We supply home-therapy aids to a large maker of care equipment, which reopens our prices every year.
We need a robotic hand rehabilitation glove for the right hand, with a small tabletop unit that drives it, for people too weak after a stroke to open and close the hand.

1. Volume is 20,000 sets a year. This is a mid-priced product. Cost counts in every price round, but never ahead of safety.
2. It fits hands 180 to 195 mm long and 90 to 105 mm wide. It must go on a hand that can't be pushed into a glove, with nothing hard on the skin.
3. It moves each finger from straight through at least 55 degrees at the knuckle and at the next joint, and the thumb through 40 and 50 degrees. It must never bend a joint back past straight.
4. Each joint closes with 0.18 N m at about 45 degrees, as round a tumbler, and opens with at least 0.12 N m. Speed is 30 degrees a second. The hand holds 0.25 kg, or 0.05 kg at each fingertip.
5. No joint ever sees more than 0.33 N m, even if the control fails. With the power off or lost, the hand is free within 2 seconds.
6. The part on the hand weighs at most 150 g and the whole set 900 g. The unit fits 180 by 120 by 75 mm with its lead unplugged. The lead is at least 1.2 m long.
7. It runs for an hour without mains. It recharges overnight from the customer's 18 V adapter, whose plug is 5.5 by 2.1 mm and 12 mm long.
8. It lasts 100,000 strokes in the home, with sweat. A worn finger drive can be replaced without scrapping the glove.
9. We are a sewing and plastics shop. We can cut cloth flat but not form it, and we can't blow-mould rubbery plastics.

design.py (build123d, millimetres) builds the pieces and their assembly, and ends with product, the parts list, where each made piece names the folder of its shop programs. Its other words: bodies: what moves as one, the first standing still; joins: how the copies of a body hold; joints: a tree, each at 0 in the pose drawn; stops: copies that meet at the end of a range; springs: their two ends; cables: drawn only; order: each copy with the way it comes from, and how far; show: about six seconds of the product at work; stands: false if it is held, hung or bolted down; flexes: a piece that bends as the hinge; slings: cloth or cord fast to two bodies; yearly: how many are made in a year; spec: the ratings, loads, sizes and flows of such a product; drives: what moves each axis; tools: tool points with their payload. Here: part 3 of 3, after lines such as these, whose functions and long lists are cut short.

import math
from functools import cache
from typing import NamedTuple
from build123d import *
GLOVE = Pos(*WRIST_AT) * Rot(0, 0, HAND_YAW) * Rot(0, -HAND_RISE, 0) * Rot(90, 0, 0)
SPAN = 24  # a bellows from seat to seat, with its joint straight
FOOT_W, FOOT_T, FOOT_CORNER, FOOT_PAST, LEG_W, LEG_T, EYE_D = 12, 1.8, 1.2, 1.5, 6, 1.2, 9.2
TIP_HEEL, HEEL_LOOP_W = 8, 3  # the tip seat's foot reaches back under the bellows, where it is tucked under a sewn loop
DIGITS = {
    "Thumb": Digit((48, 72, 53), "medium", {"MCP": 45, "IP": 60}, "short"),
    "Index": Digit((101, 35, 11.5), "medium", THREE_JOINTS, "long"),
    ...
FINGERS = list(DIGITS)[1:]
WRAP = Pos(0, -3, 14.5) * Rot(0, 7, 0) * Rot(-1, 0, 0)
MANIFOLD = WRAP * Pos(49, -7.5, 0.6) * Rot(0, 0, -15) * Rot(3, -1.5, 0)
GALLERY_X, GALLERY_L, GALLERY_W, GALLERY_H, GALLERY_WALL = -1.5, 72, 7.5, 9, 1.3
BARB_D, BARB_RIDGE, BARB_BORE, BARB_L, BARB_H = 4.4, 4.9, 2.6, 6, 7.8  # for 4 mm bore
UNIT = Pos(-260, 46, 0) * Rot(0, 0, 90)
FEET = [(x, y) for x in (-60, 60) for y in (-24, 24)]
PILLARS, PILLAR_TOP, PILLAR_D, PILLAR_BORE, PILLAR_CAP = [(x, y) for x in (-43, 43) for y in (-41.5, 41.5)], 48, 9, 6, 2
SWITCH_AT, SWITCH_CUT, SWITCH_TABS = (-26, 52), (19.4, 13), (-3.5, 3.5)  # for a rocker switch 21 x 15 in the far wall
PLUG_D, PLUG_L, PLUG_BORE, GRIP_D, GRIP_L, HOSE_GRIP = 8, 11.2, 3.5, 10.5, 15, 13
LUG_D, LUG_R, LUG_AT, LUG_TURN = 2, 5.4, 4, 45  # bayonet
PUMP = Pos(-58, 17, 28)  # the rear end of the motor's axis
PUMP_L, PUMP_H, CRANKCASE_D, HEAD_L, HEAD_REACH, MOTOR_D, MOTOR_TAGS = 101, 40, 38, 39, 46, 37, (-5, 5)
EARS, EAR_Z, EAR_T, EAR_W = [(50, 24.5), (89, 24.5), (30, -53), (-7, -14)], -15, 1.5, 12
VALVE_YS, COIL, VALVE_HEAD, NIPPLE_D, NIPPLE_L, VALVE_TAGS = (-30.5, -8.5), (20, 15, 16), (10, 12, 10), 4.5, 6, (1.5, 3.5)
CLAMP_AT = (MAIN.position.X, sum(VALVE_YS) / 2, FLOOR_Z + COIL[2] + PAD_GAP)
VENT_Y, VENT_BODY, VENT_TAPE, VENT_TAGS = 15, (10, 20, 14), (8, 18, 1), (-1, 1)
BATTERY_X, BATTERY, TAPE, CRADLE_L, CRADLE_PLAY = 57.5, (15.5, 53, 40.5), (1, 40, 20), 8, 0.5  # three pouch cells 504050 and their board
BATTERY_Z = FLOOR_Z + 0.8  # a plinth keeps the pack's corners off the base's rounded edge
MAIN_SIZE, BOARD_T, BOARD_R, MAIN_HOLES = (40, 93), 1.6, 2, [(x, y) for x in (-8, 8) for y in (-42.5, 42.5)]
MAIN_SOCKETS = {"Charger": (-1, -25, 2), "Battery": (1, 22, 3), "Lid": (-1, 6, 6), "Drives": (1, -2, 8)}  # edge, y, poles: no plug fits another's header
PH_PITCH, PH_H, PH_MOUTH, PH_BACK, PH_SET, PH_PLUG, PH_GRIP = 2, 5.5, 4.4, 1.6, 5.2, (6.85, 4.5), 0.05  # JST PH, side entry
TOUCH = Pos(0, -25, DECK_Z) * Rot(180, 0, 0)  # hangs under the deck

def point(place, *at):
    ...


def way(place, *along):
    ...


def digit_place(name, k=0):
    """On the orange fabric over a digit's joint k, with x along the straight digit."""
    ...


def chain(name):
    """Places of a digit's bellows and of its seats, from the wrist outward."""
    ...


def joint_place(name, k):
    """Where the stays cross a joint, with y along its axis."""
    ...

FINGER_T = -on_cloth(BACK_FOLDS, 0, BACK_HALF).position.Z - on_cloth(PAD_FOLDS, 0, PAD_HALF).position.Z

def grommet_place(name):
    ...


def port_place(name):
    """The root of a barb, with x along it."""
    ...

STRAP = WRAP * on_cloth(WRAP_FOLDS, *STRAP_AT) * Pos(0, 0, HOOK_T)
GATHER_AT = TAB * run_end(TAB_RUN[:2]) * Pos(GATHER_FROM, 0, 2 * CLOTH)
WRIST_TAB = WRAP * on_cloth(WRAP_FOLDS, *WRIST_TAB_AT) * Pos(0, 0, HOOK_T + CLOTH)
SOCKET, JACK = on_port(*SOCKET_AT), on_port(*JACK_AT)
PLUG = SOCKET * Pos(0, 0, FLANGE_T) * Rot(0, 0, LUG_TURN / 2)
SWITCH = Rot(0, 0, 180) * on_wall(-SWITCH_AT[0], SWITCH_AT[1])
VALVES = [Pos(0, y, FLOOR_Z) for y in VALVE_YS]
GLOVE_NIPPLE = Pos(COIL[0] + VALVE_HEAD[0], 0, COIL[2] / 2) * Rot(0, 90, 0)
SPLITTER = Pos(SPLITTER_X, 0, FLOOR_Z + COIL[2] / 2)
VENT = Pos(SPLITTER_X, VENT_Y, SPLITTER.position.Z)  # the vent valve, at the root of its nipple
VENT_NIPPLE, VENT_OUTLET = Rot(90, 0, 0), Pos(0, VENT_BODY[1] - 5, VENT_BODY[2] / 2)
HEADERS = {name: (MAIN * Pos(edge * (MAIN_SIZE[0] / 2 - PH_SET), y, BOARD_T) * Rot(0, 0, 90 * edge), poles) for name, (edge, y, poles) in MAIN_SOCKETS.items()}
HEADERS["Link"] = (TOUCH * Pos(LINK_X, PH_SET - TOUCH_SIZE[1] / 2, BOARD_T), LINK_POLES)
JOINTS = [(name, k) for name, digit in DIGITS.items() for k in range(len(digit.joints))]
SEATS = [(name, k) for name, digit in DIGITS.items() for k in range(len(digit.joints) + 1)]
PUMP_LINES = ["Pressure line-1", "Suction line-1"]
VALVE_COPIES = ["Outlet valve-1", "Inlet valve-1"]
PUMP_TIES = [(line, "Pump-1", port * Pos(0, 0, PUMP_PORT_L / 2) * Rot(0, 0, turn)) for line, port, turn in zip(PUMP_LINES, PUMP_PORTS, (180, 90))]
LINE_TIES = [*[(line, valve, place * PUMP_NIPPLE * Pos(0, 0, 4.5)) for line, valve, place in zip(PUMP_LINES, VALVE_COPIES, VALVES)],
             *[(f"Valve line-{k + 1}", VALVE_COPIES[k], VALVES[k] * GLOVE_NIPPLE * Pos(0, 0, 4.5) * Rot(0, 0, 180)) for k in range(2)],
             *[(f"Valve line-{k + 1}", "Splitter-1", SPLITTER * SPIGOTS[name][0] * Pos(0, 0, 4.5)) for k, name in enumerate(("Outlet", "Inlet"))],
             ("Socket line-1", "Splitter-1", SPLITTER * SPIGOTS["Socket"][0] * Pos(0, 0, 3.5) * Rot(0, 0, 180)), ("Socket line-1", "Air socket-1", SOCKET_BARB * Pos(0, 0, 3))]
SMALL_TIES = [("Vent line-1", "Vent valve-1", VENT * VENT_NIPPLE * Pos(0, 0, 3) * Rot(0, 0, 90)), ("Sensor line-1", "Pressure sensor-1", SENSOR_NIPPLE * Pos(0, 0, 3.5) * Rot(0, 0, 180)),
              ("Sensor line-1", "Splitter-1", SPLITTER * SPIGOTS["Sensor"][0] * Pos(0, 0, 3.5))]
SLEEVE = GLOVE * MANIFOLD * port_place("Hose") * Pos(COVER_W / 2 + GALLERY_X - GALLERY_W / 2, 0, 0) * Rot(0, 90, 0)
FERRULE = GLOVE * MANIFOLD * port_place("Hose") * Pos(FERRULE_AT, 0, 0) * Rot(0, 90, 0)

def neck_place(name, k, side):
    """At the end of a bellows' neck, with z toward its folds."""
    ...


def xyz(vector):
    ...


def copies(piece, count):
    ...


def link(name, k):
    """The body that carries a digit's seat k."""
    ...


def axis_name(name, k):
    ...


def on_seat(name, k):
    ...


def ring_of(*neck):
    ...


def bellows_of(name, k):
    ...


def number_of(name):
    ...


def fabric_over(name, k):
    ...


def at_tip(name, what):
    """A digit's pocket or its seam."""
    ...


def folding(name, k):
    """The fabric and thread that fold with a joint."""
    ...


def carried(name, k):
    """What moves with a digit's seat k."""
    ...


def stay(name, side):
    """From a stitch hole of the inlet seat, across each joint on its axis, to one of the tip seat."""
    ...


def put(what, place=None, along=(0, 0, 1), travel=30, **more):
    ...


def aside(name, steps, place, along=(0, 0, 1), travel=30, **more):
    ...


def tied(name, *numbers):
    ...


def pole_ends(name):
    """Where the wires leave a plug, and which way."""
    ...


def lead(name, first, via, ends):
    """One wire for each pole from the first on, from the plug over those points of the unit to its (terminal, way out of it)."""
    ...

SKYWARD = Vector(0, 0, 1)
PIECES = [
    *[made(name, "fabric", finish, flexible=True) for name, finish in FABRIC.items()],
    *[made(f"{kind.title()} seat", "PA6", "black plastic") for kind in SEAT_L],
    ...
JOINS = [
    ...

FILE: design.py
    *[[f"Valley seam-{k}", cloth, "sew"] for k, (a, b) in enumerate(zip(FINGERS, FINGERS[1:]), 1) for cloth in ("Hand panel-1", fabric_over(a, 0), fabric_over(b, 0))],
    *[[at_tip(name, what), fabric_over(name, -k), "sew"] for name, digit in DIGITS.items() for what in ("pocket", "seam") for k in range(1, len(digit.joints))],
    *[[f"Heel loop-{number_of(name)}", fabric_over(name, -1), "sew"] for name in DIGITS],
    *[[on_seat(name, k), fabric_over(name, k - 1) if k else "Hand panel-1", "sew"] for name, k in SEATS],
    ["Manifold base-1", "Hand panel-1", "sew"],
    # Both necks of a bellows are stretched over a spigot's bead and crimped onto the spigot by their swaged rings. The front one lies on the next body, where the bellows ends as a spring.
    *[join for name, k in JOINTS for join in ([bellows_of(name, k), on_seat(name, k), "crimp"], [ring_of(name, k, -1), bellows_of(name, k), "crimp"])],
    *[join for k, name in enumerate(DIGITS, 1) for join in ([f"Grommet-{k}", on_seat(name, 0), "snap"], [f"Grommet ring-{k}", f"Grommet-{k}", "press"],
                                                            [f"{name} feed tube-1", "Gallery-1", "press"], [f"{name} feed tube-1", on_seat(name, 0), "press"])],
    ["Gallery-1", "Manifold base-1", "weld"], ["Hose-1", "Gallery-1", "press"], ["Hose ferrule-1", "Hose-1", "crimp"], ["Hose sleeve-1", "Hose-1", "press"], ["Hose-1", "Hose plug-1", "glue"],
    *[[f"{name}-1", "Unit shell-1", "glue"] for name in ("Top panel", "Touch board")], ["Power switch-1", "Unit shell-1", "snap"], ["Air socket-1", "Unit base-1", "glue"],
    *[[foot, "Unit base-1", "glue"] for foot in copies("Foot", len(FEET))], ["Plug cushion-1", "Air socket-1", "glue"],
    ["Battery tape-1", "Unit base-1", "glue"], ["Battery-1", "Battery tape-1", "glue"], ["Vent tape-1", "Unit base-1", "glue"], ["Vent valve-1", "Vent tape-1", "glue"],
    *[[mount, "Pump-1", "snap"] for mount in copies("Pump mount", len(EARS))],
    *[join for name, ties in (("Pump", PUMP_TIES), ("Line", LINE_TIES), ("Small", SMALL_TIES)) for k, (line, spigot, _) in enumerate(ties, 1) for join in ([line, spigot, "press"], [f"{name} tie-{k}", line, "tie"])],
    *[join for k, valve_copy in enumerate(VALVE_COPIES, 1) for join in ([f"Silencer-{k}", valve_copy, "press"], [f"Valve pad-{k}", "Valve clamp-1", "glue"])],
    ["Silencer-3", "Vent valve-1", "press"], ["Relief valve-1", "Splitter-1", "glue"], ["Vent line-1", "Splitter-1", "glue"], ["Pressure sensor-1", "Main board-1", "solder"],
    *[[f"{name} header-1", "Touch board-1" if name == "Link" else "Main board-1", "solder"] for name in HEADERS],
    *[[f"{name} plug-1", f"{name} header-1", "press"] for name in HEADERS],
]


def chain_steps(name):
    """A chain is built on the bench: a ring onto each neck, the neck onto its spigot, the feet levelled in a jig, the rings swaged from the sides, and a leak test.
    Then the tip seat's heel goes under its loop, and the feet are sewn on; a worn chain is changed as one."""
    bellows, eye, number = [GLOVE * place for place in chain(name)[0]], GLOVE * grommet_place(name), number_of(name)
    steps = [put(on_seat(name, 0)), put(f"Grommet-{number}", eye, (-1, 0, 0), 4), put(f"Grommet ring-{number}", eye, (1, 0, 0), 3)]
    for k, place in enumerate(bellows):
        steps += [put(copy, place, (1, 0, 0), SPAN / 2 + 1) for copy in (ring_of(name, k, -1), bellows_of(name, k), ring_of(name, k, 1), on_seat(name, k + 1))]
    return [{"group": f"{name.lower()} chain", "steps": steps}, put(f"@{name.lower()} chain", path=[xyz(way(eye, FOOT_PAST + HEEL_LOOP_W + 0.5, 0, 0)), xyz(way(eye, 0, 0, 25))])]


ON_HAND = GLOVE * MANIFOLD
GLOVE_STEPS = [
    put("Hand panel-1"), put("Cuff binding-1", GLOVE * WRAP, (-1, 0, 0), 25), put("Binding seam-1", in_place="threaded"),
    *[put(fabric_over(name, k), GLOVE * digit_place(name), (1, 0, 0), 60) for name, k in sorted(JOINTS, key=lambda joint: joint[1])],
    put("Zigzag seam-1", in_place="threaded"), put(copies("Valley seam", len(FINGERS) - 1), in_place="threaded"),
    *[step for name in DIGITS for step in (put(f"Heel loop-{number_of(name)}", in_place="threaded"), put(at_tip(name, "pocket"), GLOVE * digit_place(name), (0, 0, -1), 20), put(at_tip(name, "seam"), in_place="threaded"))],
    *aside("wrist tab", [put("Wrist tab-1"), put("Hook patch-2", GLOVE * WRIST_TAB, (0, 0, -1), 10)], GLOVE * WRIST_TAB, (0, -0.6, 0.8)), put("Palm strap-1", GLOVE, (0, 0, -1), 60),
    *aside("strap", [put("Strap tab-1"), put("Hook patch-1", GLOVE * STRAP, (0, 0, -1), 10), put("Box stitch-1", in_place="threaded"), put("Strap gather-1", GLOVE * GATHER_AT),
                     put("Bar tack-1", in_place="threaded")], GLOVE * STRAP),
    *[step for name in DIGITS for step in chain_steps(name)],
    *aside("gallery", [put("Manifold base-1"), put("Gallery-1", ON_HAND, travel=15)], ON_HAND),
    *[put(f"{name} feed tube-1", GLOVE * grommet_place(name), (-1, 0, 0), 25) for name in DIGITS],
    *aside("hose", [put("Hose-1"), put("Hose sleeve-1", SLEEVE, (0, 0, -1), 12), put("Hose ferrule-1", FERRULE, (0, 0, -1), 6)], ON_HAND * port_place("Hose"), (1, 0, 0), 15),
    put("Manifold cover-1", ON_HAND), put(copies("Manifold screw", 2), ON_HAND, (0, 0, -1), 14),
]
# Everything that carries air or drive current is built up, tied and tested on the open base.
BASE_STEPS = [
    put("Unit base-1"), put(copies("Foot", len(FEET)), UNIT, (0, 0, -1), 10),
    put("Charging jack-1", UNIT * JACK), put("Jack nut-1", UNIT * JACK, (0, 0, -1), 15), put("Vent tape-1", UNIT, travel=50),
    *aside("valves", [put("Splitter-1"), put("Relief valve-1", UNIT, travel=10), put("Vent line-1", UNIT, (0, 1, 0), 10), put("Vent valve-1", UNIT, (0, 1, 0), 10), put("Silencer-3", UNIT, travel=15),
                      put([*copies("Valve line", 2), "Sensor line-1"], UNIT, (-1, 0, 0), 15), *tied("Small", 1, 3),
                      put(VALVE_COPIES, UNIT, (-1, 0, 0), 15), put(copies("Silencer", 2), UNIT, (-1, 0, 0), 15), *tied("Line", 3, 4, 5, 6)], UNIT, travel=60),
    *aside("pump", [put("Pump-1"), put(copies("Pump mount", len(EARS)), UNIT, (0, 0, -1), 10)], UNIT, travel=60),
    put(copies("Pump washer", len(EARS)), UNIT, travel=60), put(copies("Pump screw", len(EARS)), UNIT, travel=60),
    *aside("clamp", [put("Valve clamp-1"), put(copies("Valve pad", 2), UNIT, (0, 0, -1), 10)], UNIT, travel=40), put("Clamp screw-1", UNIT, travel=40),
    put("Air socket-1", UNIT * SOCKET), put("Plug cushion-1", UNIT * SOCKET),
    put("Battery tape-1", UNIT, (1, 0, 0), 6), put("Battery-1", UNIT, travel=50), put([*PUMP_LINES, "Socket line-1"], UNIT, travel=40), *tied("Pump", 1, 2), *tied("Line", 1, 2, 7, 8),
    *aside("main board", [put("Main board-1"), put([f"{name} header-1" for name in MAIN_SOCKETS], UNIT, travel=10), put("Pressure sensor-1", UNIT, (0, 0, -1), 10)], UNIT, travel=30), *tied("Small", 2),
    put(copies("Board screw", len(MAIN_HOLES)), UNIT, travel=20), *[put(f"{name} plug-1", UNIT * HEADERS[name][0], (0, -1, 0), 10) for name in MAIN_SOCKETS],
]
# The shell carries keys and switch only. Their one lead is long enough to be plugged in with the shell held above the base, and then lies in the free room over the pump's head.
SHELL_STEPS = [
    put("Unit shell-1"), put("Top panel-1", UNIT, travel=10), put("Power switch-1", UNIT * SWITCH, travel=25),
    *aside("touch board", [put("Touch board-1"), put("Link header-1", UNIT * TOUCH, travel=10), put("Link plug-1", UNIT * TOUCH, (0, -1, 0), 10)], UNIT * TOUCH, travel=60),
]
UNIT_STEPS = [*BASE_STEPS, *aside("shell", SHELL_STEPS, UNIT, travel=70), put(copies("Case screw", len(PILLARS)), UNIT, (0, 0, -1), 65),
              *aside("plug", [put("Hose plug-1"), put("O-ring-1", UNIT * PLUG, (0, 0, -1), 8)], UNIT * PLUG, travel=20,
                     turn={"at": xyz((UNIT * PLUG).position), "axis": xyz(way(UNIT * PLUG, 0, 0, 1)), "angle": -LUG_TURN})]
IN_SPLITTER, IN_PLUG, IN_GALLERY = point(UNIT * SPLITTER, 0, CLAMP_AT[1], 0), point(UNIT * PLUG, 0, 0, 1 - PLUG_L), point(ON_HAND, GALLERY_X, 0, BARB_H)
AIR_WAYS = [*[(point(UNIT * place * GLOVE_NIPPLE, 0, 0, NIPPLE_L + 1), IN_SPLITTER) for place in VALVES], (IN_SPLITTER, IN_PLUG), (IN_PLUG, IN_GALLERY),
            (IN_SPLITTER, point(UNIT * VENT * VENT_NIPPLE, 0, 0, NIPPLE_L + 3)), *[(IN_GALLERY, point(GLOVE * chain(name)[0][-1], 0, 0, 0)) for name in DIGITS]]
FIST = {axis_name(name, k): 0.8 * list(DIGITS[name].joints.values())[k] for name, k in JOINTS}

product = {
    "name": "Pneumatic hand rehabilitation glove with pump unit",
    "yearly": 20000,
    "pieces": {name: words for piece in PIECES for name, words in piece.items()},
    "bodies": {"hand": ["Hand panel-1", *copies("Valley seam", len(FINGERS) - 1)],
               **{link(name, k): carried(name, k) for name, k in SEATS if k}},
    "joins": JOINS,
    # The glove has no pivots. Each bellows arches over the wearer's joint, and the fabric folds about the two stays. A range runs from the straight digit to the fist.
    "joints": [{"name": axis_name(name, k), "type": "hinge", "on": link(name, k), "moves": link(name, k + 1), "at": xyz((GLOVE * joint_place(name, k)).position),
                "axis": xyz(way(GLOVE * joint_place(name, k), 0, 1, 0)), "range": [0, list(DIGITS[name].joints.values())[k]], "flexes": fabric_over(name, k)} for name, k in JOINTS],
    # With the joint straight, the noses of two seats meet on the bellows' axis and take the whole pull of the vacuum, so that none of it bends the finger back.
    "stops": [{"joint": axis_name(name, k), "at": 0, "between": [on_seat(name, k), on_seat(name, k + 1)]} for name, k in JOINTS],
    "springs": [{"copy": bellows_of(name, k), "from": [link(name, k), xyz(neck_place(name, k, -1).position)], "to": [link(name, k + 1), xyz(neck_place(name, k, 1).position)]} for name, k in JOINTS],
    "slings": [[copy, link(name, k), link(name, k + 1)] for name, k in JOINTS for copy in folding(name, k)],
    # Each drive is a bellows that pushes and the fabric under it, whose stays pull; the lever between them is 16.4 at the knuckle and 17.4 at the other joints.
    "drives": [{"joint": axis_name(name, k), "by": [bellows_of(name, k), fabric_over(name, k)], "rated": 0.12, "peak": 0.31, "speed": 30} for name, k in JOINTS],
    "tools": [{"on": on_seat(name, len(digit.joints)), "at": xyz(point(GLOVE * chain(name)[1][-1], 0, 0, -FINGER_T)), "payload_kg": 0.05} for name, digit in DIGITS.items()],
    # Rails: VBAT 11.1 V from the battery (lead Battery: plus, minus, thermistor); +12V from it through a 2 A fuse and the power switch (lead Lid); +5V, 60 mA, from the regulator on +12V.
    # The power switch is the stop: it breaks the supply of pump, valves and controller by its own contact, and so does a loose Lid plug. The panel's stop key only pauses.
    # Charging: an 18 V adapter with a 5.5 x 2.1 x 12 plug, not drawn, through jack, lead Charger and a diode to an LT3652, and through its own fuse to VBAT: 0.3 A, 12.6 V, for 6.6 hours at most, and only from 0 to 40 C by the pack's thermistor.
    # The charger lights the charge lamp from the adapter, with the power switch on or off.
    # Lead Drives: pump 12 V 0.6 A (1.5 A starting) on MOSFET Q1; outlet and inlet valve, 0.13 A each, on Q2 and Q3; vent valve, 0.08 A, on Q4. Each has its flyback diode.
    # Pressure sensor: on the main board's I2C. Keys and lamps: touch board, lead Lid (5 V, ground, two serial lines).
    # Outlet and inlet valve on: the pump draws from the room and fills the glove. Both off: it draws from the glove and blows into the room.
    # The vent valve is held shut while the glove works. Without current it opens the glove to the room, and pressure or vacuum is gone within a second.
    "cables": [
        *[stay(name, side) for name in DIGITS for side in (-1, 1)],
        *lead("Charger", 0, [(-15.5, -29, 54.5), (-15, -34.5, 50)], [(point(JACK, x, 2.9, -11.5), SKYWARD) for x in (-1.5, 1.5)]),
        *lead("Drives", 0, [(38, -9, 50), (34.5, -10.5, 44.5), (20, -11, 45.5), (8, -18, 46), (3, -30, 44), (2.5, -36, 34)], [(point(VALVES[0], x, 1.5 - COIL[1] / 2, COIL[2] + 2), SKYWARD) for x in VALVE_TAGS]),
        *lead("Drives", 2, [(38, -5, 50), (34, -6, 44.5), (20, -5, 46.5), (7, -10, 46), (3, -15.5, 40), (2.5, -15, 31)], [(point(VALVES[1], x, 1.5 - COIL[1] / 2, COIL[2] + 2), SKYWARD) for x in VALVE_TAGS]),
        *lead("Drives", 4, [(42, 2, 55), (50, 10, 50), (51, 17, 36)], [(point(VENT, x, 3, VENT_BODY[2] / 2 + 2), SKYWARD) for x in VENT_TAGS[::-1]]),
        *lead("Drives", 6, [(40, 7, 54), (45.5, 15, 47)], [(point(PUMP, PUMP_L + 2, y, 8), SKYWARD) for y in MOTOR_TAGS]),
        *lead("Battery", 0, [(46, 22, 56), (60, 22, 56)], [(Vector(BATTERY_X + BATTERY[0] / 2 + x, 22, BATTERY_Z + BATTERY[2]), SKYWARD) for x in (PH_PITCH, 0, -PH_PITCH)]),
        *lead("Lid", 0, [(-30, 11, 53), (-52, 9, 52), (-64, 17, 52), (-54, 26, 53), (-36, 20, 53), (-27, 24, 52)], [(point(SWITCH, x, 0, -16), way(SWITCH, 0, 0, -1)) for x in SWITCH_TABS]),
        *lead("Lid", 2, [(-28, 3, 52), (-46, -6, 52), (-62, -10, 53), (-68, -1, 56), (-58, 5, 58), (-43, 1, 58)], pole_ends("Link")),
    ],
    "order": [*GLOVE_STEPS, *aside("pump unit", UNIT_STEPS, UNIT * PLUG, (0, 0, -1), 20)],
    "show": [{"move": FIST, "seconds": 2.2}, {"light": True, "seconds": 0.8}, {"move": dict.fromkeys(FIST, 0), "seconds": 2.2}, {"light": False, "seconds": 0.8}],
    "stands": False,  # worn on the hand
    "spec": {"grams": 750,
             "volts": 11.1, "watts": 10,
             "loads": [{"in": name, "bar": 1.35} for name in ("Gallery-1", "Splitter-1")],
             "flows": [{"of": "air", "bar": 1.2, "in": xyz(a), "out": xyz(b), "bore": 2} for a, b in AIR_WAYS]},
}
